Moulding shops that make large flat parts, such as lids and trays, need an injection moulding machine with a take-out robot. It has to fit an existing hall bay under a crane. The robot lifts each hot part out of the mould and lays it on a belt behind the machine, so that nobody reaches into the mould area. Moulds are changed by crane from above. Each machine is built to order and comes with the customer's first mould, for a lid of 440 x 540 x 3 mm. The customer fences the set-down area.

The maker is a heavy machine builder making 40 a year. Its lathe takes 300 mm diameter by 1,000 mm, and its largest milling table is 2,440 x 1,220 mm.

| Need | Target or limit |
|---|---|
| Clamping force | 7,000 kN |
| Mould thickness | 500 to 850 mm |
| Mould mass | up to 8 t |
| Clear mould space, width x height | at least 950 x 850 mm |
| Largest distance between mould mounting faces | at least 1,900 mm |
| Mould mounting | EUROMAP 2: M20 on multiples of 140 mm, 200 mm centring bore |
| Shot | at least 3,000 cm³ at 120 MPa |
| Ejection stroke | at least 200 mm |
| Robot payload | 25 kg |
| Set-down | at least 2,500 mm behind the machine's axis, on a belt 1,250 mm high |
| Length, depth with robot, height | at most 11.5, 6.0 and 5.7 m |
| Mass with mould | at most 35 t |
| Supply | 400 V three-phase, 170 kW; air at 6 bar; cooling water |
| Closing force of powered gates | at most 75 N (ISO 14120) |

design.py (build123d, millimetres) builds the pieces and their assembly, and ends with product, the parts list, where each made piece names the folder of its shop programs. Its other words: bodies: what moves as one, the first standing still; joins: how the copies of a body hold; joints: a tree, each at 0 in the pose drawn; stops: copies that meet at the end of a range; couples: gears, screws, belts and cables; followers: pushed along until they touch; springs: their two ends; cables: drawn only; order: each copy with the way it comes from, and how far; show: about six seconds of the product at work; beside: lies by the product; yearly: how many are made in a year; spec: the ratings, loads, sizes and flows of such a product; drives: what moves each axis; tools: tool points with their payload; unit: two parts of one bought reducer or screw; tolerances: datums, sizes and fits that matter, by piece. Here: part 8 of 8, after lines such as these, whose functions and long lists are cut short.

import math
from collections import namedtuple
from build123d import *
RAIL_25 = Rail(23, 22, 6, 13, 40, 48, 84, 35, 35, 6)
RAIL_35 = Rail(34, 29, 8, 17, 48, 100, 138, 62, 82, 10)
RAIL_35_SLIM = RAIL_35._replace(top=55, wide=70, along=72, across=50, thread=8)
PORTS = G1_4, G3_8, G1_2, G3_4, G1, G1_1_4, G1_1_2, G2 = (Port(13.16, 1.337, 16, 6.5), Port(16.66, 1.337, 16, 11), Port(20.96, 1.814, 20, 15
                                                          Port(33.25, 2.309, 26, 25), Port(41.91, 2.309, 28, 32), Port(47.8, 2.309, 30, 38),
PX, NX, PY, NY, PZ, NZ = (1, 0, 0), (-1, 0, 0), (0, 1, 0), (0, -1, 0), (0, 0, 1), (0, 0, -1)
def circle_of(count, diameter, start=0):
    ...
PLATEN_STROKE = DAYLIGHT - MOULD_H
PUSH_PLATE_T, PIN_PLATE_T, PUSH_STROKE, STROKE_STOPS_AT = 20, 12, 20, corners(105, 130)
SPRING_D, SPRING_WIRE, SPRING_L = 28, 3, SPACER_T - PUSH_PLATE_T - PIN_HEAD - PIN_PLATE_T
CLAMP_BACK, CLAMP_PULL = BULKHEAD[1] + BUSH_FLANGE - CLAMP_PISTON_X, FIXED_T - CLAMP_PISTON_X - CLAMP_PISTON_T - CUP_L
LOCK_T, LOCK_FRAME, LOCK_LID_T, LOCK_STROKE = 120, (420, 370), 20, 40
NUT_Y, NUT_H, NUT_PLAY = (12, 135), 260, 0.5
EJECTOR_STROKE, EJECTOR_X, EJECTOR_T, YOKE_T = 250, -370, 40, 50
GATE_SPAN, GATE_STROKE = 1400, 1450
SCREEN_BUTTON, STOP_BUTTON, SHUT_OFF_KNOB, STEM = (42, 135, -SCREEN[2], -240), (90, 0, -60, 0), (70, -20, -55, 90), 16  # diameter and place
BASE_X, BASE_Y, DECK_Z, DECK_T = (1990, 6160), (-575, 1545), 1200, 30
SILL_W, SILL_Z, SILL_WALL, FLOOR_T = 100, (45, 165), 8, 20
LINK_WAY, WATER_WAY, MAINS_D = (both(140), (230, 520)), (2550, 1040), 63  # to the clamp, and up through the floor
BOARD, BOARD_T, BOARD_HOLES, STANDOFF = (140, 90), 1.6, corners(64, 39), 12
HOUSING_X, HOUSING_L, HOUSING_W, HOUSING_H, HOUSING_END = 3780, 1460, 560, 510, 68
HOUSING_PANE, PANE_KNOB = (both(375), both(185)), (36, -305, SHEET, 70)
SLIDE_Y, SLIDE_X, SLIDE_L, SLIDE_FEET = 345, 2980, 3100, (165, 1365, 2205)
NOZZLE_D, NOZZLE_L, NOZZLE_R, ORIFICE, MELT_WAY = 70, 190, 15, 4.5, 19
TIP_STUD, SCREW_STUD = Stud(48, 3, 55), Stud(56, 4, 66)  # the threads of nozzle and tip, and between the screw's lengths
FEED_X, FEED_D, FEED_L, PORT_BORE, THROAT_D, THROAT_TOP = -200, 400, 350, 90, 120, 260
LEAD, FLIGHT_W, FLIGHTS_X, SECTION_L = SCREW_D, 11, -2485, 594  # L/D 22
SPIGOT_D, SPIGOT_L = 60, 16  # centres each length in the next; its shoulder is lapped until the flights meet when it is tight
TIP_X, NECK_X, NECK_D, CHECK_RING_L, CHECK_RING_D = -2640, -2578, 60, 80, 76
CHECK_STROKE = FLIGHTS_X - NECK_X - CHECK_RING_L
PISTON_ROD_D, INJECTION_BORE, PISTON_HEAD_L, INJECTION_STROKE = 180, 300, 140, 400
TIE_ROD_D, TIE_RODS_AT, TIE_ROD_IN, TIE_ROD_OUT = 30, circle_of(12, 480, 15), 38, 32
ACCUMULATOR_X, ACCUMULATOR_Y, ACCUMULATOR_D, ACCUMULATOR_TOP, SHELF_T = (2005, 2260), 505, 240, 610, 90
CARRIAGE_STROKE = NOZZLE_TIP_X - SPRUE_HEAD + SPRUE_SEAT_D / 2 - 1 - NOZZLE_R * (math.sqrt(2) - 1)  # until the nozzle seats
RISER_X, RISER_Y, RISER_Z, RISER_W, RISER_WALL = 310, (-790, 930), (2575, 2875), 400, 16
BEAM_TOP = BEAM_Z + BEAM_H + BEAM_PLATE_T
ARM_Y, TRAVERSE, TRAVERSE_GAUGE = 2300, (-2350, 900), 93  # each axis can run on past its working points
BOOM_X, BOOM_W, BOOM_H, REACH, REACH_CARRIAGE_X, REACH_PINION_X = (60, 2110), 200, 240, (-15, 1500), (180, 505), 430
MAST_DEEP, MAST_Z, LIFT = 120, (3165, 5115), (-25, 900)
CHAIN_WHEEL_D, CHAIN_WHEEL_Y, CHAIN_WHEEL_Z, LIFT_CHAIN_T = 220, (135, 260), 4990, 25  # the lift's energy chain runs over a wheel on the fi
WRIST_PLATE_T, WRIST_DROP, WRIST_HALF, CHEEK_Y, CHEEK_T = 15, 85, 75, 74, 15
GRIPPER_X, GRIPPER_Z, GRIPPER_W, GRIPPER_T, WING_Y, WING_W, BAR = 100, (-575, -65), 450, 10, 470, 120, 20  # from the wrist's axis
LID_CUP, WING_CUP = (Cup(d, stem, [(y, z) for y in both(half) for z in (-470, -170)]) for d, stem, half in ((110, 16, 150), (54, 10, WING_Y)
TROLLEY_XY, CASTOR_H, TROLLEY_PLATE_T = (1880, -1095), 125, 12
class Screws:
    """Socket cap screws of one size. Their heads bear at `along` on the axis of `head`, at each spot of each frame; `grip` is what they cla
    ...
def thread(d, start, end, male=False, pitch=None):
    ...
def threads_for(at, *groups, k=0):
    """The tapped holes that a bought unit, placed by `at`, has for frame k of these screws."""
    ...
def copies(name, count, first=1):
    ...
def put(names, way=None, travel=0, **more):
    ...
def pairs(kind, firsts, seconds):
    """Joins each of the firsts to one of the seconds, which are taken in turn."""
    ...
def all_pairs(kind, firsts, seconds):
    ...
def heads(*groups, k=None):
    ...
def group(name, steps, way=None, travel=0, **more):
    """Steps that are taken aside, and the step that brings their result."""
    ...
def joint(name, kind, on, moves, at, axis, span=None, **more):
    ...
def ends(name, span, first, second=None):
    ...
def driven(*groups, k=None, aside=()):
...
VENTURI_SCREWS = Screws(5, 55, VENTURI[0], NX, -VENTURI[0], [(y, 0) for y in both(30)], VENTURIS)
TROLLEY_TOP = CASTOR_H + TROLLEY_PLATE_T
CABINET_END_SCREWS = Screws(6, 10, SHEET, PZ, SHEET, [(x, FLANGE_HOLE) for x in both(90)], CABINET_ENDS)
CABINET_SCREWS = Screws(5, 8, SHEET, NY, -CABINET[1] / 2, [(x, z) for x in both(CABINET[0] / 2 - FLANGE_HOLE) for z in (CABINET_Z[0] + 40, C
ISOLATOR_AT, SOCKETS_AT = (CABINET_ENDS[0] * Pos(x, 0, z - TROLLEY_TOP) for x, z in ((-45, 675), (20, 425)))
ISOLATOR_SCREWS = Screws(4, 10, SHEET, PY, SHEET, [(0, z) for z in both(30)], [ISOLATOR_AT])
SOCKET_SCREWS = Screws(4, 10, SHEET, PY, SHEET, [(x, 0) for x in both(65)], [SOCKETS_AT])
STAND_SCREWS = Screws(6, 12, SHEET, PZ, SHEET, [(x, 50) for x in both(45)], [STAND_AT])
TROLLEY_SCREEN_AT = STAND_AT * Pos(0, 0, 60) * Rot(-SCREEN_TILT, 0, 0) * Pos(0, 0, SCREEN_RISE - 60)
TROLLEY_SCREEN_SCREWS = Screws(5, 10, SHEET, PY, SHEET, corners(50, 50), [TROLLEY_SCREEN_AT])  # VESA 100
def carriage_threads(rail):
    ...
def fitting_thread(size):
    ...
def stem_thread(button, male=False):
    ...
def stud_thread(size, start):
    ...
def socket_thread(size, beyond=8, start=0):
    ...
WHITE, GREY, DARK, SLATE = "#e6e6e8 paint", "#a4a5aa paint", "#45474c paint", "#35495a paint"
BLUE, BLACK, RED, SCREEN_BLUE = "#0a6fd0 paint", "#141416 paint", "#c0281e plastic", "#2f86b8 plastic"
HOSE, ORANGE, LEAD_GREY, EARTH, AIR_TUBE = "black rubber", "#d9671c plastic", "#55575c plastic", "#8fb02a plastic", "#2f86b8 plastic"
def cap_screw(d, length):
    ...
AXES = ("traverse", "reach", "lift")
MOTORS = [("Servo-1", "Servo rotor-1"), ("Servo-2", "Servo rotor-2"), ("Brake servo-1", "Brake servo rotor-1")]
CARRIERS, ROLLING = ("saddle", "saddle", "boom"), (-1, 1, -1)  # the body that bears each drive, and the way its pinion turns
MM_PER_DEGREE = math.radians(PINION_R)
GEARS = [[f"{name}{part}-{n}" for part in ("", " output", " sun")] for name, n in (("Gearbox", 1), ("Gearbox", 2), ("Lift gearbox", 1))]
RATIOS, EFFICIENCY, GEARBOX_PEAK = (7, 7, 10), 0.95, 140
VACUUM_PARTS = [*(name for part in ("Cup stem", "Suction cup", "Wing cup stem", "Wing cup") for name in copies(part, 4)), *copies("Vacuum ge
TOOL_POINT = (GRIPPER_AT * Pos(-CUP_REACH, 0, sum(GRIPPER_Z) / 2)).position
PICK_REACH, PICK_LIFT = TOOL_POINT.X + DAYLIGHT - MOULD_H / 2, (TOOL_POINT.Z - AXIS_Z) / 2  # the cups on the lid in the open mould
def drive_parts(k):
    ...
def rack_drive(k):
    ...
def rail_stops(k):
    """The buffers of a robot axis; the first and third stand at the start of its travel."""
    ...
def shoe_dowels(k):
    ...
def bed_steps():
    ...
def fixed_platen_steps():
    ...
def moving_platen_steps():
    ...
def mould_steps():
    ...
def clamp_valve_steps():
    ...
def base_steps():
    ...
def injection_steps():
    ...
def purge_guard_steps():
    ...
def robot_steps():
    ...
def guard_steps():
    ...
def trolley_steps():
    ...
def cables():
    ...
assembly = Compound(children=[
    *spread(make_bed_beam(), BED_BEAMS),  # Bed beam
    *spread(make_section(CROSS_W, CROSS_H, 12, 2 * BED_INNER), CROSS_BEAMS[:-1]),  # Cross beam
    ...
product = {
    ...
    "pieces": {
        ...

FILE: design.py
        "Cross sill": {"folder": "cross_sill", "material": "mild steel S235", "finish": WHITE},
        "Base floor": {"folder": "base_floor", "material": "mild steel S235", "finish": WHITE, "threads": [thread(MAINS_D, *((at.position.X - BASE_X[0], at.position.Y, z) for z in (FLOOR_T, 0)), False, 1.5) for at in MAINS_GLANDS]},
        "Deck": {"folder": "deck", "material": "structural steel S355", "finish": DARK},
        "Tank wall": {"folder": "tank_wall", "material": "mild steel S235", "finish": WHITE},
        "Cabinet wall": {"folder": "cabinet_wall", "material": "mild steel S235", "finish": WHITE},
        "Entry plate": {"bought": "cable entry plate 410 x 350 with gasket and 26 sealing membranes, IP65", "finish": GREY, "material": "PA6-GF30", "grams": 1500},
        "Link wall": {"folder": "link_wall", "material": "mild steel S235", "finish": WHITE},
        "Edge grommet": {"bought": "rubber edge grommet for a 25 mm wall, 1,040 long", "finish": "black rubber", "material": "rubber EPDM", "grams": 600},
        "Mains gland": {"bought": "brass cable gland M63 with strain relief, for 37 to 44 mm", "finish": "brass", "material": "brass", "grams": 600, "threads": [thread(MAINS_D, (0, 0, 0), (0, 0, -FLOOR_T), True, 1.5)]},
        "Breather": {"bought": "tank breather filter and filler, M24", "finish": "black plastic", "material": "PA6-GF30", "grams": 200, "threads": [thread(24, (0, 0, 0), (0, 0, -DECK_T), True)]},
        "Earth lug": {"bought": "tubular cable lug M8 with toothed washer", "finish": "copper", "material": "copper", "grams": 35},
        "Tank bulkhead": {"folder": "tank_bulkhead", "material": "mild steel S235", "finish": WHITE},
        "Manhole wall": {"folder": "manhole_wall", "material": "mild steel S235", "finish": WHITE},
        "Door post": {"folder": "door_post", "material": "mild steel S235", "finish": DARK},
        "Pump room post": {"folder": "pump_room_post", "material": "mild steel S235", "finish": WHITE},
        "Base front": {"folder": "base_front", "material": "steel DC01", "finish": WHITE},
        "Lifting eye": {"folder": "lifting_eye", "material": "structural steel S355", "finish": WHITE},
        "Base mount": {"bought": "wedge levelling mount 160 x 115, 45 high +5 -5, stud M20, 35 kN", "finish": DARK, "material": "cast iron", "grams": 4500, "threads": [thread(20, (0, 0, SILL_Z[0]), (0, 0, SILL_Z[0] + SILL_WALL), True)]},
        "Control door": {"folder": "control_door", "material": "steel DC01", "finish": WHITE},
        "Drive door": {"folder": "drive_door", "material": "steel DC01", "finish": WHITE},
        "Heater door": {"folder": "heater_door", "material": "steel DC01", "finish": WHITE},
        "Plain door": {"folder": "plain_door", "material": "steel DC01", "finish": WHITE},
        "Inverter door": {"folder": "inverter_door", "material": "steel DC01", "finish": WHITE},
        "Pump room door": {"folder": "pump_room_door", "material": "steel DC01", "finish": WHITE},
        "Hinge": {"bought": "twin cabinet hinge, 180 degrees", "finish": BLACK, "material": "zinc", "grams": 110},
        "Latch": {"bought": "quarter-turn latch M20 with square key", "finish": BLACK, "material": "zinc", "grams": 140, "threads": [thread(20, (0, 0, 0), (0, 40, 0), True), *threads_for(LATCHES[0], TONGUE_SCREWS)]},
        "Latch nut": {"bought": "ISO4035 M20"},
        "Latch tongue": {"bought": "cam for a quarter-turn latch, 40 long", "finish": "zinc steel", "material": "steel", "grams": 30},
        "Door catch": {"bought": "inside turn catch with detent, for a second door leaf", "finish": "zinc steel", "material": "steel", "grams": 260},
        "Filter fan": {"bought": "filter fan 280, 24 V 40 W", "finish": "#c9cacd plastic", "material": "ABS V0", "grams": 1800},
        "Fan louvre": {"bought": "filter fan 280, 24 V 40 W", "finish": "#8d8e96 plastic", "material": "ABS V0", "grams": 300},
        "Back panel": {"folder": "back_panel", "material": "steel DC01", "finish": WHITE},
        "Back post": {"folder": "back_post", "material": "mild steel S235", "finish": WHITE},
        "Side panel": {"folder": "side_panel", "material": "steel DC01", "finish": WHITE},
        "Pump room roof": {"folder": "pump_room_roof", "material": "steel DC01", "finish": SLATE},
        "Manhole gasket": {"folder": "manhole_gasket", "material": "rubber NBR", "finish": "black rubber"},
        "Manhole cover": {"folder": "manhole_cover", "material": "mild steel S235", "finish": WHITE},
        "Oil gauge": {"bought": "oil level and temperature sensor on a sealed flange, 24 V", "finish": WHITE, "material": "steel", "grams": 5000},
        "Mounting plate": {"folder": "mounting_plate", "material": "galvanised steel DX51D", "finish": "zinc steel"},
        "Controller": {"bought": "machine controller with fieldbus I/O and thermocouple inputs, 24 V 60 W", "finish": "#5a5e66 plastic", "material": "PC-ABS V0", "grams": 4500},
        "Safety controller": {"bought": "safety controller, two channels, 24 V", "finish": "#5a5e66 plastic", "material": "PC-ABS V0", "grams": 1200},
        "Power supply": {"bought": "power supply 400 V to 24 V 40 A with eight electronically fused outputs: 7 x 6 A, 10 A", "finish": "#5a5e66 plastic", "material": "PC-ABS V0", "grams": 3300},
        "Servo drive": {"bought": "servo drive 400 V 12 A, 30 A peak, with safe torque off and brake output", "finish": "#5a5e66 plastic", "material": "PC-ABS V0", "grams": 5000},
        "Heater relay": {"bought": "solid-state relay bank, three zones, 400 V 25 A, with fuses and over-temperature cut-out", "finish": "#5a5e66 plastic", "material": "PC-ABS V0", "grams": 2200},
        "Pump inverter": {"bought": "inverter 400 V 132 kW, 2200 W loss, with heat sink, fan and safe torque off", "finish": "#5a5e66 plastic", "material": "PC-ABS V0", "grams": 42000},
        "Main switch": {"bought": "main switch with fuses and a lockable outside handle, 400 V 400 A", "finish": "#5a5e66 plastic", "material": "PC-ABS V0", "grams": 8500},
        "Main switch handle": {"bought": "main switch with fuses and a lockable outside handle, 400 V 400 A", "finish": RED, "material": "PA6-GF30", "grams": 400},
        "Fuse block": {"bought": "distribution block 400 V 400 A with fused ways: 250 A, 3 x 32 A, 4 x 16 A, 6 A", "finish": "#5a5e66 plastic", "material": "PC-ABS V0", "grams": 6000},
        "Contactor": {"bought": "safety contactor 400 V 265 A, coil 24 V", "finish": "#5a5e66 plastic", "material": "PC-ABS V0", "grams": 5500},
        "Booster starter": {"bought": "safety contactor 400 V 18 A with overload relay at 11 A, coil 24 V", "finish": "#5a5e66 plastic", "material": "PC-ABS V0", "grams": 1200},
        "Valve board": {"folder": "valve_board", "material": "FR4", "finish": "green"},
        "Standoff": {"bought": "hexagon standoff M3 x 12, male and female", "finish": "brass", "material": "brass", "grams": 3, "threads": [thread(3, (0, 0, 0), (0, 0, -6), True), thread(3, (0, 0, STANDOFF), (0, 0, 3))]},
        "Main pump": {"bought": "servo motor 400 V 110 kW, 145 kW for 10 s, with axial piston pump 180 cm3, 400 L/min, check valve and relief valve at 175 bar", "finish": SLATE, "material": "cast iron", "grams": 620000},
        "Booster pump": {"bought": "motor 400 V 5.5 kW with piston pump 6 cm3, check valve and 24 V proportional relief valve to 280 bar", "finish": SLATE, "material": "cast iron", "grams": 70000},
        "Oil cooler": {"bought": "tube oil cooler 40 kW with bypass valve, oil 1,000 L/min, water 100 L/min", "finish": SLATE, "material": "steel", "grams": 55000},
        "Oil filter": {"bought": "return filter 1,000 L/min with clogging switch", "finish": "aluminium", "material": "aluminium", "grams": 14000},
        "Manifold": {"folder": "manifold", "material": "steel C45", "finish": "blackened steel"},
        "Valve": {"bought": "proportional directional valve NG16 to ISO 4401-07, piloted inside, 400 L/min, 350 bar, 24 V 1.5 A", "finish": SLATE, "material": "cast iron", "grams": 9500},
        "Travel manifold": {"folder": "travel_manifold", "material": "steel C45", "finish": "blackened steel"},
        "Travel valve": {"bought": "proportional directional valve NG25 to ISO 4401-08, high flow, 1,000 L/min, regenerative spool, piloted inside, 24 V 1.5 A", "finish": SLATE, "material": "cast iron", "grams": 21000},
        "Shut-off valve": {"bought": "poppet shut-off valve G1 1/2 with position switch, shut without current, 400 L/min, 24 V 1.3 A", "finish": SLATE, "material": "steel", "grams": 3500, "threads": [fitting_thread(G1_1_2)]},
        "Bar manifold": {"folder": "bar_manifold", "material": "steel C45", "finish": "blackened steel"},
        "Clamp valve": {"bought": "proportional directional valve NG10 to ISO 4401-05 with pressure sensor on A and 20 bar reducing stage on B, 100 L/min, 315 bar, 24 V 1.5 A", "finish": SLATE, "material": "cast iron", "grams": 6500},
        "Clamp check valve": {"bought": "in-line check valve G3/4, 315 bar", "finish": "zinc steel", "material": "steel", "grams": 400, "threads": [fitting_thread(G3_4)]},
        "Slide rail": {"bought": "profile rail and carriage 35, flanged, 60 kN", "finish": "ground steel", "material": "bearing steel", "grams": round(6.3 * SLIDE_L)},
        "Slide carriage": {"bought": "profile rail and carriage 35, flanged, 60 kN", "finish": "steel", "material": "bearing steel", "grams": 2000, "threads": carriage_threads(RAIL_35)},
        "Injection housing": {"folder": "injection_housing", "material": "ductile iron", "finish": WHITE, "inside": DARK, "threads": [thread(TIE_ROD_D, (HOUSING_L, y, z), (HOUSING_L - TIE_ROD_IN - 4, y, z), False, 2) for y, z in TIE_RODS_AT]},
        "Housing pane": {"folder": "housing_pane", "material": "PC", "finish": "clear"},
        "Pane knob": {"bought": "mushroom knob 36 with a stud M16", "finish": "black plastic", "material": "PA6", "grams": 40, "threads": [stem_thread(PANE_KNOB, True)]},
        "Pane knob nut": {"bought": "ISO4035 M16"},
        "Cable tray": {"folder": "cable_tray", "material": "steel DC01", "finish": WHITE},
        "Screw transducer": {"bought": "magnetostrictive profile transducer 450 mm on two posts, 5 um, 24 V", "finish": "aluminium", "material": "aluminium", "grams": 1400, "threads": threads_for(UNIT_AT, STROKE_SENSOR_SCREWS)},
        "Barrel": {"folder": "barrel", "material": "alloy steel 42CrMo4", "finish": "steel"},
        "End cap": {"folder": "end_cap", "material": "alloy steel 42CrMo4", "finish": "blackened steel", "threads": [socket_thread(TIP_STUD, 12)]},
        "Nozzle": {"folder": "nozzle", "material": "alloy steel 42CrMo4", "finish": "blackened steel", "threads": [stud_thread(TIP_STUD, NOZZLE_L)]},
        "Feed block": {"folder": "feed_block", "material": "structural steel S355", "finish": WHITE, "threads": [thread(THROAT_D, (FEED_L + FEED_X, 0, FEED_D / 2), (FEED_L + FEED_X, 0, 120), False, 4)]},
        "Heat shield": {"folder": "heat_shield", "material": "mild steel S235", "finish": BLACK},
        "Feed throat": {"folder": "feed_throat", "material": "steel C45", "finish": "blackened steel", "threads": [thread(THROAT_D, (125, 0, 0), (FEED_D / 2 - 8, 0, 0), True, 4)]},
        "Dosing unit": {"bought": "two-component dosing unit with vacuum loaders, 230 V 400 W", "finish": "aluminium", "material": "aluminium", "grams": 9000},
        "Dosing motor": {"bought": "two-component dosing unit with vacuum loaders, 230 V 400 W", "finish": BLACK, "material": "aluminium", "grams": 3500},
        "Main loader": {"bought": "two-component dosing unit with vacuum loaders, 230 V 400 W", "finish": "polished stainless steel", "material": "stainless steel", "grams": 5000},
        "Side loader": {"bought": "two-component dosing unit with vacuum loaders, 230 V 400 W", "finish": "polished stainless steel", "material": "stainless steel", "grams": 5000},
        "Loader head": {"bought": "two-component dosing unit with vacuum loaders, 230 V 400 W", "finish": "aluminium", "material": "aluminium", "grams": 3000},
        "Heater band": {"bought": "ceramic heater band 220 x 300 with clamping strap and thermocouple, 400 V 7.2 kW", "finish": "stainless steel", "material": "stainless steel", "grams": 7000, "threads": threads_for(HEATERS[0], HEATER_SCREWS)},
        "Cap heater": {"bought": "ceramic heater band 220 x 90 with clamping strap and thermocouple, 400 V 2.2 kW", "finish": "stainless steel", "material": "stainless steel", "grams": 2100, "threads": threads_for(CAP_HEATER_AT, CAP_HEATER_SCREWS)},
        "Nozzle heater": {"bought": "nozzle heater band 70 x 70 with clamping strap and thermocouple, 230 V 1 kW", "finish": "brass", "material": "brass", "grams": 400, "threads": threads_for(NOZZLE_HEATER_AT, NOZZLE_HEATER_SCREWS)},
        "Cover collar": {"folder": "cover_collar", "material": "mild steel S235", "finish": "blackened steel"},
        "Set screw": {"bought": "ISO4026 M12x30"},
        "Barrel cover": {"folder": "barrel_cover", "material": "stainless steel 304", "finish": "#a9a7b6 stainless steel"},
        "Front cover": {"folder": "front_cover", "material": "stainless steel 304", "finish": "#a9a7b6 stainless steel"},
        "Side cover": {"folder": "side_cover", "material": "steel C45", "finish": WHITE},
        "Screw tip": {"folder": "screw_tip", "material": "alloy steel 42CrMo4", "finish": "steel", "threads": [stud_thread(TIP_STUD, FLIGHTS_X - TIP_X)]},
        "Check ring": {"folder": "check_ring", "material": "alloy steel 42CrMo4", "finish": "steel"},
        "Metering flights": {"folder": "metering_flights", "material": "alloy steel 42CrMo4", "finish": "chrome", "threads": [socket_thread(TIP_STUD), stud_thread(SCREW_STUD, SECTION_L + SPIGOT_L)]},
        "Compression flights": {"folder": "compression_flights", "material": "alloy steel 42CrMo4", "finish": "chrome", "threads": [socket_thread(SCREW_STUD, 4, SPIGOT_L + 4), stud_thread(SCREW_STUD, SECTION_L + SPIGOT_L)]},
        "Transition flights": {"folder": "transition_flights", "material": "alloy steel 42CrMo4", "finish": "chrome", "threads": [socket_thread(SCREW_STUD, 4, SPIGOT_L + 4), stud_thread(SCREW_STUD, SECTION_L + SPIGOT_L)]},
        "Feed flights": {"folder": "feed_flights", "material": "alloy steel 42CrMo4", "finish": "chrome", "threads": [socket_thread(SCREW_STUD, 4, SPIGOT_L + 4), stud_thread(SCREW_STUD, SECTION_L + SPIGOT_L)]},
        "Screw shank": {"folder": "screw_shank", "material": "alloy steel 42CrMo4", "finish": "steel", "threads": [socket_thread(SCREW_STUD, 4, SPIGOT_L + 4)]},
        "Coupling": {"folder": "coupling", "material": "alloy steel 42CrMo4", "finish": "steel"},
        "Cross pin": {"bought": "hardened dowel pin 30 r6 x 180", "finish": "steel", "material": "steel", "grams": 1000},
        "Dowel": {"bought": "hardened dowel pin 20 r6 x 50", "finish": "steel", "material": "steel", "grams": 120},
        "Piston rod": {"folder": "piston_rod", "material": "steel C45", "finish": "chrome"},
        "Screw magnet": {"bought": "ring position magnet in a press-on carrier for a 180 shaft", "finish": "aluminium", "material": "aluminium", "grams": 900},
        "Injection piston": {"folder": "injection_piston", "material": "steel C45", "finish": "steel"},
        "Rod O-ring": {"bought": "O-ring 164 x 4, NBR 90", "finish": "black rubber", "material": "rubber NBR", "grams": 8},
        "Injection piston seal": {"bought": "rotary piston seal 300 x 284 x 12, PTFE on an NBR ring", "finish": "black rubber", "material": "rubber NBR", "grams": 100},
        "Gland": {"folder": "gland", "material": "phosphor bronze", "finish": "bronze"},
        "Gland seal": {"bought": "rotary rod seal 180 x 196 x 12, PTFE on an NBR ring", "finish": "black rubber", "material": "rubber NBR", "grams": 65},
        "Gland outer seal": {"bought": "static profile seal for a 300 bore, groove 293.6 x 5, NBR 90", "finish": "black rubber", "material": "rubber NBR", "grams": 18},
        "Hexagon bush": {"folder": "hexagon_bush", "material": "alloy steel 42CrMo4", "finish": "steel"},
        "Hexagon shaft": {"folder": "hexagon_shaft", "material": "alloy steel 42CrMo4", "finish": "steel"},
        "Injection cylinder": {"folder": "injection_cylinder", "material": "structural steel S355", "finish": WHITE},
        "Centring ring": {"folder": "centring_ring", "material": "structural steel S355", "finish": "steel"},
        "Pressure sensor": {"bought": "pressure transmitter G1/4, 250 bar, 24 V", "finish": "stainless steel", "material": "stainless steel", "grams": 90, "threads": [fitting_thread(G1_4)]},
        "Cylinder head": {"folder": "cylinder_head", "material": "structural steel S355", "finish": WHITE},
        "Cylinder O-ring": {"bought": "O-ring 324 x 4, NBR 90", "finish": "black rubber", "material": "rubber NBR", "grams": 16},
        "Motor O-ring": {"bought": "O-ring 164 x 4, NBR 90", "finish": "black rubber", "material": "rubber NBR", "grams": 7},
        "Head foot": {"folder": "head_foot", "material": "structural steel S355", "finish": WHITE},
        "Accumulator shelf": {"folder": "accumulator_shelf", "material": "structural steel S355", "finish": WHITE, "threads": [thread(60, (x, ACCUMULATOR_Y, SHELF_T), (x, ACCUMULATOR_Y, SHELF_T - 40), False, 2) for x in ACCUMULATOR_X]},
        "Gallery plug": {"bought": "screw plug G1 1/4 with its seal", "finish": "zinc steel", "material": "steel", "grams": 400, "threads": [fitting_thread(G1_1_4)]},
        "Accumulator check valve": {"bought": "in-line check valve G1 1/4, 315 bar", "finish": "zinc steel", "material": "steel", "grams": 900, "threads": [fitting_thread(G1_1_4)]},
        "Tie rod": {"folder": "tie_rod", "material": "alloy steel 42CrMo4", "finish": WHITE, "threads": [thread(TIE_ROD_D, (0, 0, 0), (TIE_ROD_IN, 0, 0), True, 2), thread(TIE_ROD_D, (TIE_ROD_L - 50, 0, 0), (TIE_ROD_L, 0, 0), True, 3.5)]},
        "Tie rod nut": {"bought": "hexagon nut M30, class 10", "finish": "zinc steel", "material": "steel", "grams": 230, "threads": [thread(TIE_ROD_D, (0, 0, 0), (0, 0, 25.6), False, 3.5)]},
        "Accumulator": {"bought": "bladder accumulator 24 L, 330 bar", "finish": WHITE, "material": "steel", "grams": 62000, "threads": [thread(60, (0, 0, 0), (-30, 0, 0), True, 2)]},
        "Safety block": {"bought": "accumulator safety block with relief, shut-off and 24 V dump valve", "finish": WHITE, "material": "steel", "grams": 22000, "threads": [stem_thread(SHUT_OFF_KNOB)]},
        "Safety block knob": {"bought": "accumulator safety block with relief, shut-off and 24 V dump valve", "finish": RED, "material": "PA6", "grams": 100, "threads": [stem_thread(SHUT_OFF_KNOB, True)]},
        "Screw motor": {"bought": "radial piston hydraulic motor 2,200 cm3 with sealed hollow shaft and injection valve, 175 bar", "finish": WHITE, "material": "cast iron", "grams": 165000, "threads": threads_for(MOTOR_AT, TAIL_SCREWS)},
        "Screw motor shaft": {"bought": "radial piston hydraulic motor 2,200 cm3 with sealed hollow shaft and injection valve, 175 bar", "finish": "steel", "material": "steel", "grams": 20000},
        "Tail valve": {"bought": "flushing valve block with speed sensor, 24 V", "finish": WHITE, "material": "steel", "grams": 19000},
        "Motor pipe": {"folder": "motor_pipe", "material": "mild steel S235", "finish": WHITE},
        "Terminal box": {"bought": "heater terminal box with 24-pin plug, 400 V 35 A", "finish": WHITE, "material": "aluminium", "grams": 5000},
        "Terminal plug": {"bought": "heater terminal box with 24-pin plug, 400 V 35 A", "finish": BLACK, "material": "aluminium", "grams": 900},
        "Carriage cylinder": {"bought": "hydraulic cylinder 80/45 x 900 with stroke transducer, 210 bar", "finish": DARK, "material": "steel", "grams": 26000},
        "Carriage rod": {"bought": "hydraulic cylinder 80/45 x 900 with stroke transducer, 210 bar", "finish": "chrome", "material": "steel", "grams": 32000},
        "Purge guard side": {"folder": "purge_guard_side", "material": "steel DC01", "finish": GREY},
        "Purge guard pane": {"folder": "purge_guard_pane", "material": "PC", "finish": "clear"},
        "Purge guard end": {"folder": "purge_guard_end", "material": "steel DC01", "finish": GREY},
        "Purge guard top": {"folder": "purge_guard_top", "material": "steel DC01", "finish": GREY},
        "Riser foot": {"folder": "riser_foot", "material": "structural steel S355", "finish": WHITE},
        "Riser post": {"folder": "riser_post", "material": "structural steel S355", "finish": WHITE},
        "Riser gusset": {"folder": "riser_gusset", "material": "structural steel S355", "finish": WHITE},
        "Riser beam": {"folder": "riser_beam", "material": "structural steel S355", "finish": WHITE},
        "Riser cap": {"folder": "riser_cap", "material": "mild steel S235", "finish": WHITE},
        "Beam pad": {"folder": "beam_pad", "material": "structural steel S355", "finish": WHITE},
        "Traverse beam": {"folder": "traverse_beam", "material": "structural steel S355", "finish": WHITE},
        "Beam plate": {"folder": "beam_plate", "material": "structural steel S355", "finish": WHITE},
        "Beam cap": {"folder": "beam_cap", "material": "mild steel S235", "finish": WHITE},
        "Beam bumper": {"folder": "beam_bumper", "material": "acetal (POM)", "finish": "black plastic"},
        "Leg": {"folder": "leg", "material": "mild steel S235", "finish": WHITE},
        "Leg foot": {"folder": "leg_foot", "material": "mild steel S235", "finish": WHITE},
        "Leg cap": {"folder": "leg_cap", "material": "mild steel S235", "finish": WHITE},
        "Chain tray": {"folder": "chain_tray", "material": "steel DC01", "finish": WHITE},
        "Tray bracket": {"folder": "tray_bracket", "material": "steel DC01", "finish": WHITE},
        "Hose duct": {"folder": "hose_duct", "material": "steel DC01", "finish": WHITE},
        "Beam socket": {"bought": "surface socket with cap for the robot's teach pendant, 24 V", "finish": "#6e1f1c plastic", "material": "PA6", "grams": 300},
        "Air unit": {"bought": "air service unit G1/2 with shut-off, filter and regulator, 6 bar", "finish": DARK, "material": "aluminium", "grams": 1500},
        "Traverse rack": {"folder": "traverse_rack", "material": "steel C45", "finish": "steel"},
        "Reach rack": {"folder": "reach_rack", "material": "steel C45", "finish": "steel"},
        "Lift rack": {"folder": "lift_rack", "material": "steel C45", "finish": "steel"},
        "Pinion": {"folder": "pinion", "material": "alloy steel 42CrMo4", "finish": "steel"},
        "Drive key": {"bought": "parallel key 8 x 7 x 22, DIN 6885", "finish": "steel", "material": "steel", "grams": 9},
        "Gearbox": {"bought": "planetary gearbox 7:1, size 100, 140 N m", "finish": BLACK, "material": "aluminium", "grams": 3600, "threads": threads_for(GEARBOXES[0], SERVO_SCREWS)},
        "Gearbox output": {"bought": "planetary gearbox 7:1, size 100, 140 N m", "finish": "steel", "material": "steel", "grams": 1700},
        "Gearbox sun": {"bought": "planetary gearbox 7:1, size 100, 140 N m", "finish": "steel", "material": "steel", "grams": 200},

        "Lift gearbox": {"bought": "planetary gearbox 10:1, size 100, 140 N m", "finish": BLACK, "material": "aluminium", "grams": 3600, "threads": threads_for(GEARBOXES[0], SERVO_SCREWS)},
        "Lift gearbox output": {"bought": "planetary gearbox 10:1, size 100, 140 N m", "finish": "steel", "material": "steel", "grams": 1700},
        "Lift gearbox sun": {"bought": "planetary gearbox 10:1, size 100, 140 N m", "finish": "steel", "material": "steel", "grams": 200},
        "Servo": {"bought": "AC servo motor 400 V 11 N m, 33 peak, 4500 rpm, with absolute encoder", "finish": BLACK, "material": "aluminium", "grams": 7000},
        "Servo rotor": {"bought": "AC servo motor 400 V 11 N m, 33 peak, 4500 rpm, with absolute encoder", "finish": "steel", "material": "steel", "grams": 3000},
        "Brake servo": {"bought": "AC servo motor 400 V 11 N m, 33 peak, 4500 rpm, with absolute encoder and 24 V spring brake of 20 N m", "finish": BLACK, "material": "aluminium", "grams": 8500},
        "Brake servo rotor": {"bought": "AC servo motor 400 V 11 N m, 33 peak, 4500 rpm, with absolute encoder and 24 V spring brake of 20 N m", "finish": "steel", "material": "steel", "grams": 3000},
        "Traverse rail": {"bought": "profile rail and slim carriage 35, long, 60 kN", "finish": "ground steel", "material": "bearing steel", "grams": round(6.3 * TRAVERSE_RAIL_L)},
        "Traverse carriage": {"bought": "profile rail and slim carriage 35, long, 60 kN", "finish": "steel", "material": "bearing steel", "grams": 1920, "threads": carriage_threads(RAIL_35_SLIM)},
        "Traverse buffer": {"bought": "end stop for profile rail 35 with two hydraulic shock absorbers, 400 J in 40 mm", "finish": "blackened steel", "material": "steel", "grams": 1300},
        "Reach buffer": {"bought": "stop block with two hydraulic safety shock absorbers, 1000 J in 50 mm", "finish": "blackened steel", "material": "steel", "grams": 2900},
        "Lift buffer": {"bought": "end stop for profile rail 25 with two hydraulic shock absorbers, 200 J in 40 mm", "finish": "blackened steel", "material": "steel", "grams": 410},
        "Reach rail": {"bought": "profile rail and carriage 25, standard, 26.5 kN", "finish": "ground steel", "material": "bearing steel", "grams": round(3.2 * REACH_RAIL_L)},
        "Reach carriage": {"bought": "profile rail and carriage 25, standard, 26.5 kN", "finish": "steel", "material": "bearing steel", "grams": 510, "threads": carriage_threads(RAIL_25)},
        "Lift rail": {"bought": "profile rail and carriage 25, standard, 26.5 kN", "finish": "ground steel", "material": "bearing steel", "grams": round(3.2 * LIFT_RAIL_L)},
        "Lift carriage": {"bought": "profile rail and carriage 25, standard, 26.5 kN", "finish": "steel", "material": "bearing steel", "grams": 510, "threads": carriage_threads(RAIL_25)},
        "Arm rail": {"bought": "profile rail and carriage 25, standard, 26.5 kN", "finish": "ground steel", "material": "bearing steel", "grams": round(3.2 * ARM_RAIL_L)},
        "Arm carriage": {"bought": "profile rail and carriage 25, standard, 26.5 kN", "finish": "steel", "material": "bearing steel", "grams": 510, "threads": carriage_threads(RAIL_25)},
        "Saddle": {"folder": "saddle", "material": "aluminium 6061-T6", "finish": "black anodised aluminium"},
        "Reach bracket": {"folder": "reach_bracket", "material": "aluminium 6061-T6", "finish": "black anodised aluminium"},
        "Chain mast": {"folder": "chain_mast", "material": "steel DC01", "finish": GREY},
        "Boom": {"folder": "boom", "material": "aluminium 6063-T6", "finish": "aluminium"},
        "Boom cap": {"folder": "boom_cap", "material": "structural steel S355", "finish": WHITE},
        "Beacon": {"bought": "LED beacon 60 on a stem M12, amber, 24 V 2 W", "finish": ORANGE, "material": "PC", "grams": 350, "threads": [thread(12, (0, 0, 0), (-12, 0, 0), True)]},
        "Boom bumper": {"folder": "boom_bumper", "material": "acetal (POM)", "finish": "black plastic"},
        "Head plate": {"folder": "head_plate", "material": "aluminium 6061-T6", "finish": "black anodised aluminium"},
        "First stage": {"folder": "first_stage", "material": "aluminium 6063-T6", "finish": "aluminium"},
        "First stage cap": {"folder": "first_stage_cap", "material": "steel DC01", "finish": BLACK},
        "Stage plate": {"folder": "stage_plate", "material": "aluminium 6061-T6", "finish": "aluminium"},
        "Second stage": {"folder": "second_stage", "material": "aluminium 6063-T6", "finish": "aluminium"},
        "Second stage cap": {"folder": "second_stage_cap", "material": "steel DC01", "finish": BLACK},
        "Grommet": {"bought": "rubber grommet 28, for a hole of 40 in 3 mm", "finish": "black rubber", "material": "rubber EPDM", "grams": 12},
        "Arm grommet": {"bought": "rubber grommet 28, for a hole of 40 in 8 mm", "finish": "black rubber", "material": "rubber EPDM", "grams": 16},
        "Pulley hub": {"bought": "toothed idler pulley AT10, 32 teeth, on sealed ball bearings", "finish": "steel", "material": "steel", "grams": 400},
        "Pulley": {"bought": "toothed idler pulley AT10, 32 teeth, on sealed ball bearings", "finish": "aluminium", "material": "aluminium", "grams": 600},
        "Chain wheel hub": {"bought": "guide wheel 220 x 125 for an energy chain, on ball bearings", "finish": "steel", "material": "steel", "grams": 1200},
        "Chain wheel": {"bought": "guide wheel 220 x 125 for an energy chain, on ball bearings", "finish": "black plastic", "material": "PA6", "grams": 1150},
        "Chain anchor": {"folder": "chain_anchor", "material": "aluminium 6061-T6", "finish": "aluminium"},
        "Head clamp": {"folder": "head_clamp", "material": "aluminium 6061-T6", "finish": "black anodised aluminium"},
        "Arm clamp": {"folder": "arm_clamp", "material": "aluminium 6061-T6", "finish": "black anodised aluminium"},
        "Belt tensioner": {"bought": "tensioning clamp for two ends of a 32 AT10 belt", "finish": "aluminium", "material": "aluminium", "grams": 300},
        "Wrist plate": {"folder": "wrist_plate", "material": "aluminium 6061-T6", "finish": "aluminium"},
        "Wrist": {"bought": "pneumatic swivel actuator, 90 degrees, 200 N m at 6 bar, with valve, holding check, end dampers and switches", "finish": "aluminium", "material": "aluminium", "grams": 8000},
        "Wrist shaft": {"bought": "pneumatic swivel actuator, 90 degrees, 200 N m at 6 bar, with valve, holding check, end dampers and switches", "finish": "steel", "material": "steel", "grams": 2200, "threads": [thread(8, (x, s * CHEEK_Y, z), (x, s * (CHEEK_Y - 11.9), z)) for s in (-1, 1) for x, z in circle_of(4, 48, 45)]},
        "Wrist cheek": {"folder": "wrist_cheek", "material": "aluminium 6061-T6", "finish": "aluminium"},
        "Gripper plate": {"folder": "gripper_plate", "material": "aluminium 6061-T6", "finish": BLUE},
        "Gripper wing": {"folder": "gripper_wing", "material": "aluminium 6061-T6", "finish": BLUE},
        "Gripper bar": {"folder": "gripper_bar", "material": "aluminium 6061-T6", "finish": "aluminium"},
        "Gripper hanger": {"folder": "gripper_hanger", "material": "aluminium 6061-T6", "finish": "aluminium"},
        "Gripper bottom bar": {"folder": "gripper_bottom_bar", "material": "aluminium 6061-T6", "finish": BLUE},
        "Vacuum generator": {"bought": "venturi vacuum generator with valve, check and switch, 85% at 6 bar, 24 V", "finish": "aluminium", "material": "aluminium", "grams": 600},
        "Cup stem": {"bought": "bellows suction cup 110 on a sprung stem M16", "finish": "aluminium", "material": "aluminium", "grams": 260, "threads": [thread(LID_CUP.stem, (0, 0, 0), (GRIPPER_T, 0, 0), True)]},
        "Suction cup": {"bought": "bellows suction cup 110 on a sprung stem M16", "finish": "black rubber", "material": "rubber NBR", "grams": 90},
        "Wing cup stem": {"bought": "bellows suction cup 54 on a sprung stem M10", "finish": "aluminium", "material": "aluminium", "grams": 120, "threads": [thread(WING_CUP.stem, (0, 0, 0), (GRIPPER_T, 0, 0), True)]},
        "Wing cup": {"bought": "bellows suction cup 54 on a sprung stem M10", "finish": "black rubber", "material": "rubber NBR", "grams": 20},
        "Trolley plate": {"folder": "trolley_plate", "material": "mild steel S235", "finish": DARK},
        "Castor": {"bought": "swivel castor 84 with stem M12", "finish": BLACK, "material": "steel", "grams": 450, "threads": [thread(12, (0, 0, CASTOR_H), (0, 0, TROLLEY_TOP), True)]},
        "Trolley front": {"folder": "trolley_front", "material": "steel DC01", "finish": DARK},
        "Trolley back": {"folder": "trolley_back", "material": "steel DC01", "finish": DARK},
        "Trolley shell": {"folder": "trolley_shell", "material": "steel DC01", "finish": GREY},
        "Isolator": {"bought": "rotary main switch with fuses, 400 V 63 A", "finish": RED, "material": "PA6", "grams": 300, "threads": threads_for(ISOLATOR_AT, ISOLATOR_SCREWS)},
        "Heater sockets": {"bought": "hot-runner zone module with two 24-pin sockets, 230 V 16 A", "finish": BLACK, "material": "aluminium", "grams": 900, "threads": threads_for(SOCKETS_AT, SOCKET_SCREWS)},
        "Screen stand": {"folder": "screen_stand", "material": "steel DC01", "finish": BLACK},
        "Trolley screen": {"bought": "hot-runner terminal, 15 inch touch screen, 24 V 25 W", "finish": WHITE, "material": "aluminium", "grams": 3000, "threads": threads_for(TROLLEY_SCREEN_AT, TROLLEY_SCREEN_SCREWS)},
        "Trolley screen glass": {"bought": "hot-runner terminal, 15 inch touch screen, 24 V 25 W", "finish": SLATE, "material": "glass", "grams": 400},
        **{f"Screw M{d}x{length}": cap_screw(d, length) for d, length in sorted({(g.d, g.length) for g in Screws.groups})},
    },
    "bodies": {
        "frame": ["Fixed platen-1"],
        "platen": ["Moving platen-1", "Guide shoe-1", "Guide shoe-2", *shoe_dowels(0), *shoe_dowels(1), *copies("Platen carriage", 4), "Rod bracket-1", "Rod bracket-2", "Travel rod-1", "Travel rod-2", *copies("Lock frame", 4), *copies("Lock lid", 4), *copies("Lock cylinder", 8), "Lock hood-1", "Lock cheek-1", "Lock cheek-2",
                   "Ejector yoke-1", *copies("Ejector guide", 4), "Ejector cylinder-1", "Ejector cylinder-2", "Ejector side plate-1", "Cavity block-1", "Mould spacer-1", "Locating ring-1", *copies("Mould dowel", 2), *copies("Return spring", 4),
                   *heads(MOULD_SCREWS[1], MOULD_BLOCK_SCREWS[1], LOCATING_RING_SCREWS),
                   *heads(SHOE_SCREWS, SHOE_FOOT_SCREWS, ROD_BRACKET_SCREWS, TRAVEL_TIP_SCREWS, LOCK_SCREWS, LOCK_RAM_SCREWS, LOCK_HOOD_SCREWS, YOKE_SCREWS, GUIDE_ROD_SCREWS, EJECTOR_RAM_SCREWS)],
        **{f"bar {n}": [f"Tie bar-{n}", f"Clamp piston-{n}", f"Clamp piston seal-{n}", f"Piston bore seal-{n}", *copies("Collar half", 2, 2 * n - 1), f"Collar cup-{n}", f"Bar magnet-{n}",
                        *heads(CUP_SCREWS, MAGNET_SCREWS, k=n - 1)] for n in range(1, 5)},
        **{f"lock {n}": [f"Lock half-{n}", f"Lock rod-{n}"] for n in range(1, 9)},
        "ejector": ["Ejector plate-1", *copies("Ejector bush", 4), "Knock-out rod-1", "Ejector piston-1", "Ejector piston-2", *heads(EJECTOR_TIP_SCREWS)],
        "ejector set": ["Push plate-1", "Pin plate-1", *copies("Ejector pin", 4), *copies("Stroke stop", 4)],
        "unit": ["Injection housing-1", *copies("Slide carriage", 6), "Barrel-1", "End cap-1", "Nozzle-1", "Feed block-1", "Heat shield-1", "Feed throat-1", "Dosing unit-1", "Dosing motor-1", "Main loader-1", "Side loader-1", "Loader head-1", "Loader head-2",
                 *copies("Heater band", 5), "Nozzle heater-1", *copies("Cover collar", 3), *copies("Set screw", 3), "Barrel cover-1", "Side cover-1", "Gland-1", "Gland seal-1", "Injection cylinder-1", "Cylinder head-1", "Head foot-1", "Head foot-2", "Accumulator shelf-1", "Accumulator check valve-1", *copies("Gallery plug", 2),
                 *copies("Tie rod", 12), *copies("Tie rod nut", 12), "Accumulator-1", "Accumulator-2", "Safety block-1", "Safety block knob-1", "Screw motor-1", "Tail valve-1", "Motor pipe-1", "Terminal box-1", "Terminal plug-1", "Carriage cylinder-1", "Carriage cylinder-2",
                 "Gland outer seal-1", "Cylinder O-ring-1", "Motor O-ring-1", "Earth lug-3", *EARTH_SCREWS.names(2), "Cap heater-1", "Front cover-1", "Cable tray-1", "Screw transducer-1", "Pressure sensor-1", "Centring ring-1",
                 *copies("Housing pane", 2), *copies("Pane knob", 2), *copies("Pane knob nut", 2), *heads(CAP_HEATER_SCREWS, FRONT_COVER_SCREWS, HOUSING_PANE_SCREWS, STROKE_SENSOR_SCREWS),
                 *heads(SLIDE_FOOT_SCREWS, BARREL_SCREWS, CAP_SCREWS, FEED_SCREWS, HEAT_SHIELD_SCREWS, LOADER_SCREWS, BARREL_COVER_SCREWS, SIDE_COVER_SCREWS),
                 *heads(HEATER_SCREWS, NOZZLE_HEATER_SCREWS, MOTOR_SCREWS, TAIL_SCREWS, SAFETY_BLOCK_SCREWS, TERMINAL_BOX_SCREWS, CARRIAGE_RAM_SCREWS)],
        "screw drive": ["Screw motor shaft-1", "Hexagon shaft-1", *heads(HEX_SHAFT_SCREWS)],
        "screw": ["Piston rod-1", "Injection piston-1", "Injection piston seal-1", "Hexagon bush-1", "Coupling-1", "Cross pin-1", "Screw shank-1", "Feed flights-1", "Transition flights-1", "Compression flights-1", "Metering flights-1", "Screw tip-1",
                  *copies("Dowel", 6), "Rod O-ring-1", "Screw magnet-1", *heads(COUPLING_SCREWS, PISTON_HEAD_SCREWS, HEX_BUSH_SCREWS)],
        "check ring": ["Check ring-1"],
        **{f"gate {n}": [f"Gate-{n}", f"Gate pane-{n}", f"Gate edge-{n}", f"Gate crown-{n}", *copies("Gate carriage", 2, 2 * n - 1), *heads(GATE_PANE_SCREWS, GATE_EDGE_SCREWS, GATE_CROWN_SCREWS, k=n - 1),
                         f"Gate slider-{n}", f"Gate driver-{n}", *heads(SLIDER_SCREWS, DRIVER_SCREWS, k=n - 1),
                         *copies("Gate foot", 2, 2 * n - 1), *copies("Gate stile", 2, 2 * n - 1), *GATE_CARRIAGE_SCREWS.names(2 * n - 2), *GATE_CARRIAGE_SCREWS.names(2 * n - 1)] for n in (1, 2)},
        "saddle": ["Saddle-1", *copies("Traverse carriage", 4), *copies("Reach carriage", 4), "Reach bracket-1", "Chain mast-1", *rail_stops(1), *drive_parts(0), *drive_parts(1),
                   *heads(*ROBOT_CARRIAGE_SCREWS[:2], REACH_BRACKET_SCREWS, CHAIN_MAST_SCREWS, ROBOT_STOP_SCREWS[1])],
        "boom": ["Boom-1", "Reach rail-1", "Reach rail-2", "Reach rack-1", "Boom cap-1", "Boom bumper-1", "Head plate-1", *copies("Lift carriage", 4), "Head clamp-1", "Beacon-1", "Chain anchor-1", *ANCHOR_SCREWS.names(0), "Belt tensioner-1", *TENSIONER_SCREWS.names(0), *drive_parts(2),
                 *heads(ROBOT_RAIL_SCREWS[1], RACK_SCREWS[1], BOOM_CAP_SCREWS, BOOM_BUMPER_SCREWS, HEAD_PLATE_SCREWS, ROBOT_CARRIAGE_SCREWS[2], HEAD_CLAMP_SCREWS)],
        "first stage": ["First stage-1", "Lift rail-1", "Lift rail-2", "Lift rack-1", "First stage cap-1", "Stage plate-1", *copies("Arm carriage", 4), "Pulley hub-1", "Pulley hub-2", "Chain wheel hub-1", *heads(CHAIN_WHEEL_SCREWS), *rail_stops(2),
                        *heads(ROBOT_RAIL_SCREWS[2], ROBOT_STOP_SCREWS[2], RACK_SCREWS[2], MAST_CAP_SCREWS, STAGE_PLATE_SCREWS, ARM_CARRIAGE_SCREWS, PULLEY_SCREWS)],
        "second stage": ["Second stage-1", "Arm rail-1", "Arm rail-2", "Second stage cap-1", "Arm clamp-1", "Wrist plate-1", "Wrist-1", *copies("Arm grommet", 2), "Chain anchor-2", *ANCHOR_SCREWS.names(1), "Belt tensioner-2", *TENSIONER_SCREWS.names(1), *rail_stops(3),
                         *heads(ROBOT_RAIL_SCREWS[3], ROBOT_STOP_SCREWS[3], ARM_CAP_SCREWS, ARM_CLAMP_SCREWS, WRIST_PLATE_SCREWS, WRIST_SCREWS)],
        "gripper": ["Wrist shaft-1", "Wrist cheek-1", "Wrist cheek-2", "Gripper plate-1", "Gripper wing-1", "Gripper wing-2", "Gripper bar-1", "Gripper bar-2", "Gripper hanger-1", "Gripper bottom bar-1", *VACUUM_PARTS,
                    *heads(CHEEK_SCREWS, GRIPPER_SCREWS, GRIPPER_BAR_SCREWS, HANGER_SCREWS, VENTURI_SCREWS)],
        **{f"{axis} pinion": [f"Pinion-{n}", f"Drive key-{n}", GEARS[n - 1][1]] for n, axis in enumerate(AXES, 1)},
        **{f"{axis} rotor": [MOTORS[k][1], GEARS[k][2]] for k, axis in enumerate(AXES)},
        **{f"pulley {n}": [f"Pulley-{n}"] for n in (1, 2)},
        "chain wheel": ["Chain wheel-1"],
    },
    # All welds are MAG fillets, laid before painting.
    "joins": [
        *all_pairs("weld", ["Cross beam-1", "Cross beam-2", "Valve beam-1", "Platen girder-1", "Platen girder-2"], ["Bed beam-1", "Bed beam-2"]), *all_pairs("weld", ["Platen seat-1"], ["Platen girder-1", "Platen girder-2"]),
        *pairs("weld", copies("Rail shoulder", 2), copies("Guide seat", 2)), *pairs("weld", ["Link beam-1", "Link beam-2"], ["Valve beam-1"]), *pairs("weld", ["Link flange-1", "Link flange-2"], ["Link beam-1", "Link beam-2"]), *pairs("weld", ["Guide seat-1", "Guide seat-2", *copies("Outrigger", 10)], ["Bed beam-1", "Bed beam-2"]),
        *pairs("weld", [*copies("Track post", 8)], [*copies("Outrigger", 10)]), *pairs("weld", [*copies("Track post", 8)], ["Gate track-1", "Gate track-2"]), *pairs("weld", ["Lock cheek-1", "Lock cheek-2"], ["Lock hood-1"]),
        *pairs("weld", [*copies("Guard post", 4)], ["Gate track-1", "Gate track-2"]), *pairs("weld", [*copies("Gate foot", 4)], [*copies("Gate stile", 4)]), *pairs("weld", [*copies("Gate stile", 4)], ["Gate-1", "Gate-1", "Gate-2", "Gate-2"]),
        *pairs("weld", [*copies("Cross sill", 8)], ["Base sill-1", "Base sill-3"]), *pairs("weld", [*copies("Cross sill", 8)], ["Base sill-2"]),
        *pairs("weld", [*copies("Base sill", 3), "Cabinet wall-1", "Tank wall-1", "Link wall-1", "Tank bulkhead-1", "Manhole wall-1"], ["Base floor-1"]), *pairs("weld", ["Pump room post-1", "Pump room post-2"], ["Tank wall-1", "Base floor-1"]),
        *all_pairs("weld", ["Link wall-1", "Tank bulkhead-1", "Manhole wall-1"], ["Cabinet wall-1", "Tank wall-1"]), *pairs("weld", ["Cabinet wall-1", "Tank wall-1", "Link wall-1", "Manhole wall-1", *copies("Door post", 7), "Lifting eye-1", "Base front-1"], ["Deck-1"]),
        *pairs("weld", [*copies("Back post", 5), "Side panel-1"], ["Base floor-1"]), *all_pairs("weld", ["Side panel-1"], ["Link wall-1", "Back post-1"]),
        *pairs("weld", ["Base front-1"], ["Door post-1"]), *pairs("weld", ["Head foot-1", "Head foot-2"], ["Cylinder head-1"]), *pairs("weld", ["Accumulator shelf-1"], ["Head foot-2"]),
        *pairs("weld", ["Riser post-1", "Riser post-2", "Riser cap-1", "Riser cap-2"], ["Riser beam-1"]), *pairs("weld", ["Riser foot-1", "Riser foot-2"], ["Riser post-1", "Riser post-2"]), *pairs("weld", ["Leg foot-1", "Leg cap-1"], ["Leg-1"]),
        *pairs("weld", copies("Riser gusset", 8), copies("Riser post", 2)), *pairs("weld", copies("Riser gusset", 8), copies("Riser foot", 2)), *pairs("weld", copies("Tray bracket", 2), ["Chain tray-1"]),
        *pairs("weld", ["Beam plate-1", *copies("Beam pad", 3), "Beam cap-1", "Beam cap-2"], ["Traverse beam-1"]),
        *pairs("press", [*copies("Bar bush", 8)], ["Fixed platen-1"]), *pairs("press", [*copies("Ejector bush", 4)], ["Ejector plate-1"]), *pairs("press", [*copies("Leader pin", 4)], ["Sprue block-1"]),
        *pairs("press", copies("Mould dowel", 2), ["Cavity block-1"]), *pairs("press", ["Sprue heater-1", "Screw magnet-1", "Centring ring-1"], ["Sprue bush-1", "Piston rod-1", "Cylinder head-1"]),
        *(join for k in (0, 1) for join in all_pairs("press", shoe_dowels(k), [f"Guide shoe-{k + 1}", "Moving platen-1"])),
        *pairs("press", ["Gland-1"], ["Injection housing-1"]), *all_pairs("press", ["Cross pin-1"], ["Coupling-1", "Screw shank-1"]),

        *pairs("press", [*copies("Dowel", 6)], 4 * ["Piston rod-1"] + 2 * ["Injection piston-1"]), *pairs("press", [*copies("Pinion", 3), *copies("Drive key", 3)], [output for _, output, _ in GEARS]),
        *pairs("press", [rotor for _, rotor in MOTORS], [sun for _, _, sun in GEARS]),  # each gearbox grips its motor's shaft in a clamping hub
        *all_pairs("crimp", ["Motor pipe-1"], ["Screw motor-1", "Tail valve-1"]),  # cutting rings under union nuts
        *pairs("clamp", [*copies("Heater band", 5)], ["Barrel-1"]), *pairs("clamp", ["Nozzle heater-1", "Cap heater-1"], ["Nozzle-1", "End cap-1"]), *pairs("glue", ["Screen glass-1"], ["Screen-1"]),
    ],
    "joints": [
        joint("platen", "slide", "frame", "platen", MOVING_AT, PX, (0, PLATEN_STROKE)),
        *(joint(f"lock {n}", "slide", "platen", f"lock {n}", at, NY if n % 2 else PY, (0, LOCK_STROKE), after={"platen": PLATEN_STROKE}) for n, at in enumerate(LOCK_RAMS, 1)),
        *(joint(f"clamp {n}", "slide", "frame", f"bar {n}", at, PX, (CLAMP_BACK, CLAMP_PULL)) for n, at in enumerate(BAR_AXES, 1)),
        joint("ejector", "slide", "platen", "ejector", EJECTOR_AT, PX, (0, EJECTOR_STROKE)),
        joint("ejector set", "slide", "platen", "ejector set", SPACER_AT, PX, (0, PUSH_STROKE)),
        joint("carriage", "slide", "frame", "unit", UNIT_AT, NX, (0, CARRIAGE_STROKE)),
        joint("screw", "hinge", "unit", "screw drive", MOTOR_AT, PX),
        joint("injection", "slide", "screw drive", "screw", PISTON_AT, PX, (0, INJECTION_STROKE)),
        joint("check ring", "slide", "screw", "check ring", CHECK_RING_AT, NX, (0, CHECK_STROKE), holds_by="load"),
        *(joint(f"gate {n}", "slide", "frame", f"gate {n}", at, NX, (0, GATE_STROKE)) for n, at in enumerate(GATES, 1)),
        joint("traverse", "slide", "frame", "saddle", (RISER_X, ARM_Y, BEAM_TOP), PY, TRAVERSE),
        joint("reach", "slide", "saddle", "boom", BOOM_AT, NX, REACH),
        joint("lift", "slide", "boom", "first stage", LIFT_DRIVE, NZ, LIFT),
        joint("telescope", "slide", "first stage", "second stage", ARM_AT, NZ, LIFT),
        joint("wrist", "hinge", "second stage", "gripper", WRIST_AT, NY, (0, 90), after={"lift": LIFT[1] / 2}),
        *(joint(f"{axis} {part}", "hinge", body, f"{axis} {part}", at, Plane(at).z_dir) for axis, body, at in zip(AXES, CARRIERS, DRIVES) for part in ("pinion", "rotor")),
        *(joint(f"pulley {n}", "hinge", "first stage", f"pulley {n}", at, PY) for n, at in enumerate(PULLEYS, 1)),
        joint("chain wheel", "hinge", "first stage", "chain wheel", CHAIN_WHEEL_AT * Pos(sum(CHAIN_WHEEL_Y) / 2, 0, 0), PY),
    ],
    "stops": [
        *ends("platen", (0, PLATEN_STROKE), ("Travel rod-1", "Travel cylinder-1"), ("Cavity block-1", "Sprue block-1")),
        *(stop for n in range(1, 9) for stop in ends(f"lock {n}", (0, LOCK_STROKE), (f"Lock rod-{n}", f"Lock cylinder-{n}"))),
        *(stop for n in range(1, 5) for stop in ends(f"clamp {n}", (CLAMP_BACK, CLAMP_PULL), (f"Clamp piston-{n}", f"Bar bush-{n + 4}"), (f"Collar cup-{n}", f"Clamp cover-{n}"))),
        *ends("ejector", (0, EJECTOR_STROKE), ("Ejector piston-1", "Ejector cylinder-1")),
        *ends("ejector set", (0, PUSH_STROKE), ("Push plate-1", "Ejector side plate-1"), ("Stroke stop-1", "Cavity block-1")),
        *ends("carriage", (0, CARRIAGE_STROKE), ("Carriage cylinder-1", "Carriage rod-1"), ("Nozzle-1", "Sprue bush-1")),
        *ends("injection", (0, INJECTION_STROKE), ("Injection piston-1", "Gland-1"), ("Hexagon bush-1", "Cylinder head-1")),
        *ends("check ring", (0, CHECK_STROKE), ("Check ring-1", "Metering flights-1"), ("Check ring-1", "Screw tip-1")),
        *(stop for n in (1, 2) for stop in ends(f"gate {n}", (0, GATE_STROKE), (f"Gate carriage-{2 * n}", f"Rail stop-{2 * n}"), (f"Gate carriage-{2 * n - 1}", f"Rail stop-{2 * n - 1}"))),
        *(stop for k, (name, span, strikers) in enumerate([("traverse", TRAVERSE, copies("Traverse carriage", 2)), ("reach", REACH, ["Head plate-1", "Boom cap-1"]),
                                                           ("lift", LIFT, copies("Lift carriage", 2)), ("telescope", LIFT, copies("Arm carriage", 2))])
          for stop in ends(name, span, *zip(strikers, rail_stops(k)))),
    ],
    "followers": [{"joint": "ejector set", "between": ["Push plate-1", "Knock-out rod-1"], "toward": -1}],
    "springs": [{"copy": f"Return spring-{n}", "from": ["ejector set", list(at.position)], "to": ["platen", list((at * Pos(0, 0, SPRING_L)).position)]} for n, at in enumerate(RETURN_SPRINGS, 1)],
    "couples": [
        *({"follows": f"{axis} pinion", "drive": axis, "ratio": way / MM_PER_DEGREE, "between": [f"Pinion-{n}", f"{axis.title()} rack-1"]} for n, (axis, way) in enumerate(zip(AXES, ROLLING), 1)),
        *({"follows": f"{axis} rotor", "drive": f"{axis} pinion", "ratio": ratio, "between": [sun, output], "unit": True} for axis, ratio, (_, output, sun) in zip(AXES, RATIOS, GEARS)),
        {"follows": "telescope", "drive": "lift", "ratio": 1, "cable": True},
    ],
    # Hydraulic forces are bore or ring area times 175 bar, and speeds are what the pump's 400 L/min give: 117 kW of oil for a stroke, 99 kW while the screw doses.
    # With every heater and the robot on, the cap on the supply leaves the pump 100 kW, so at full load both are slower.
    # The bars move at their speed up to 175 bar; the booster adds the rest of the clamp's 280 bar over the last 0.6 mm, in just over a second.
    "drives": [
        {"joint": "platen", "by": ["Travel cylinder-1", "Travel rod-1"], "rated": 200000, "peak": 200000, "speed": 520},
        *({"joint": f"lock {n}", "by": [f"Lock cylinder-{n}", f"Lock rod-{n}"], "rated": 8000, "peak": 8000, "speed": 150} for n in range(1, 9)),
        *({"joint": f"clamp {n}", "by": ["Fixed platen-1", f"Clamp piston-{n}"], "rated": 1900000, "peak": 1900000, "speed": 20} for n in range(1, 5)),
        {"joint": "ejector", "by": ["Ejector cylinder-1", "Ejector piston-1"], "rated": 109000, "peak": 109000, "speed": 200},
        {"joint": "carriage", "by": ["Carriage rod-1", "Carriage cylinder-1"], "rated": 120000, "peak": 120000, "speed": 80},
        {"joint": "screw", "by": ["Screw motor-1", "Screw motor shaft-1"], "rated": 5500, "peak": 6000, "speed": 924},
        {"joint": "injection", "by": ["Injection cylinder-1", "Injection piston-1"], "rated": 1230000, "peak": 1230000, "speed": 94, "with": "screw"},  # the piston turns with the screw
        *({"joint": f"gate {n}", "by": [f"Gate cylinder-{n}", f"Gate slider-{n}"], "rated": 74, "peak": 74, "speed": 250} for n in (1, 2)),
        *(rack_drive(k) for k in range(len(AXES))),
        {"joint": "wrist", "by": ["Wrist-1", "Wrist shaft-1"], "rated": 200, "peak": 200, "speed": 120},
    ],
    "tools": [{"on": "Gripper plate-1", "at": list(TOOL_POINT), "payload_kg": 25}],
    "order": [
        *group("bed", bed_steps()), *group("fixed platen", fixed_platen_steps(), PZ, 200), *driven(SEAT_SCREWS),
        *group("moving platen", moving_platen_steps(), PZ, 200), *driven(SHOE_FOOT_SCREWS),
        put(["Travel cylinder-1", "Travel cylinder-2", "Travel rod-1", "Travel rod-2"], PX, 3600), *driven(TRAVEL_SCREWS, TRAVEL_TIP_SCREWS), *mould_steps(),
        *clamp_valve_steps(), put(["Earth lug-2"], PZ, 100), *driven(EARTH_SCREWS, k=1, aside=[(0, 0, 60)]),
        *group("base", base_steps(), PX, 200), *driven(LINK_SCREWS), *group("injection unit", injection_steps(), path=[[0, 0, 20], [900, 0, 0], [0, 0, 800]]), *driven(CARRIAGE_TIP_SCREWS),
        *(step for k, way in enumerate([NY, PY, NY, PY, NY, NX]) for step in driven(SLIDE_FOOT_SCREWS, k=k, aside=[Vector(way) * 330])),
        *purge_guard_steps(), *guard_steps(), *robot_steps(), *group("trolley", trolley_steps(), NY, 1000),
    ],
    "tolerances": {"together": [["Moving platen", "Guide shoe"]]},  # the dowels' holes are reamed through both, once the platen is set upright on its shoes
    "beside": ["Trolley plate-1", *copies("Castor", 4)],
    "show": [
        {"move": {"platen": PLATEN_STROKE, "carriage": CARRIAGE_STROKE, "screw": -720, "injection": INJECTION_STROKE, "traverse": -ARM_Y}, "seconds": 1.6},
        {"move": {**{f"lock {n}": LOCK_STROKE for n in range(1, 9)}}, "seconds": 0.2},
        {"move": {"injection": 0, **{f"clamp {n}": NUT_PLAY for n in range(1, 5)}}, "seconds": 0.8},
        {"move": {**{f"lock {n}": 0 for n in range(1, 9)}, **{f"clamp {n}": 0 for n in range(1, 5)}}, "seconds": 0.2},
        {"move": {"platen": 0, "carriage": 0}, "seconds": 0.9},
        {"move": {"reach": PICK_REACH - 100}, "seconds": 0.7},
        {"move": {"lift": PICK_LIFT}, "seconds": 0.5},
        {"move": {"reach": PICK_REACH, "ejector": EJECTOR_STROKE - PUSH_STROKE}, "seconds": 0.3},
        {"move": {"reach": PICK_REACH - PUSH_STROKE, "ejector": EJECTOR_STROKE}, "seconds": 0.2},
        {"move": {"reach": PICK_REACH - 100}, "seconds": 0.2},
        {"move": {"lift": 0, "ejector": 0}, "seconds": 0.6},
        {"move": {"reach": 300}, "seconds": 0.6},
        {"move": {"traverse": 0}, "seconds": 1.2},
        {"move": {"lift": 700, "wrist": 90}, "seconds": 0.8},
        {"move": {"lift": 0, "wrist": 0}, "seconds": 0.8},
        {"move": {"reach": 0}, "seconds": 0.3},
    ],
    # Supply: 400 V three-phase with neutral and earth, 310 A, in two cables of 95 mm2 to the main switch with its 400 A fuses, and 240 mm2 on to the fuse block.
    # 24 V 40 A from the power supply, on a 6 A way. Each branch has a fused output of its own: 6 A for controller, safety controller and each valve board, 10 A for the fans.
    # Air at 6 bar through the service unit on the robot's beam, to wrist, gripper and gates.
    # Main pump 110 kW, 200 A and 265 A for 10 s: 250 A way, contactor, inverter, 42 mm cable of 95 mm2. Booster pump 5.5 kW, 11 A: 16 A way, starter with overload relay, 14 mm cable of 4 mm2.
    # Seven heater zones, 39 kW, their thermocouples and the dosing unit: three heater relays, each on a 32 A way and 4 mm2; 24 mm cable to the terminal box, one lead to each.
    # Traverse, reach and lift motors, 8 A and 24 A peak, with their encoders: one servo drive each on a 16 A way, one orange hybrid cable each through the chains.
    # The lift's brake, 24 V 1 A, hangs on the third drive's brake output. Beacon, wrist valve, its switches and the two vacuum generators: controller, 12 mm line through the chains.
    # Nine proportional valves and the booster's relief valve, 24 V 1.5 A: five valve boards, pulsed by the controller, 8 and 12 mm cables.
    # Injection and dump valves, the transducers of platen, bars, ejector, carriage and screw, pressure sensor, switches, oil gauge and screens: controller, 6 to 12 mm cables.
    # A fieldbus runs from the controller through safety controller, servo drives and heater relays to the inverter.
    # By it the controller keeps the total draw within 170 kW, and the oil at 40 bar while the first mould ejects.
    # Gate and guard switches, the gates' valves, the shut-off valve and both stop buttons: safety controller, 8 mm cables. It shuts that valve, drops contactor and starter,
    # takes the torque off inverter and servo drives by a lead to each, dumps the accumulators and sets the brake.
    # Five filter fans, 24 V 1.7 A: power supply. The trolley has a mains cord of its own.
    # Oil: the main pump feeds four manifolds at 175 bar, and the accumulators through a check valve; the tank line returns through cooler and filter. The travel manifold gets
    # its oil through a monitored shut-off valve, and the travel cylinders open with their rod side fed back. Each bar has its own valve and transducer. The booster runs on, and its
    # proportional relief valve takes the bar manifold, behind a check valve, up to 280 bar; the pistons' backs get 20 bar to break the mould open.
    "cables": cables(),
    "spec": {"grams": 30e6,
             "volts": 400, "watts": 170000, "hot": {name: 280 for name in [*copies("Heater band", 5), "Cap heater-1", "Nozzle heater-1"]},
             "loads": [{"in": "Barrel-1", "bar": 1340}, {"in": "Injection cylinder-1", "bar": 175}]},
}
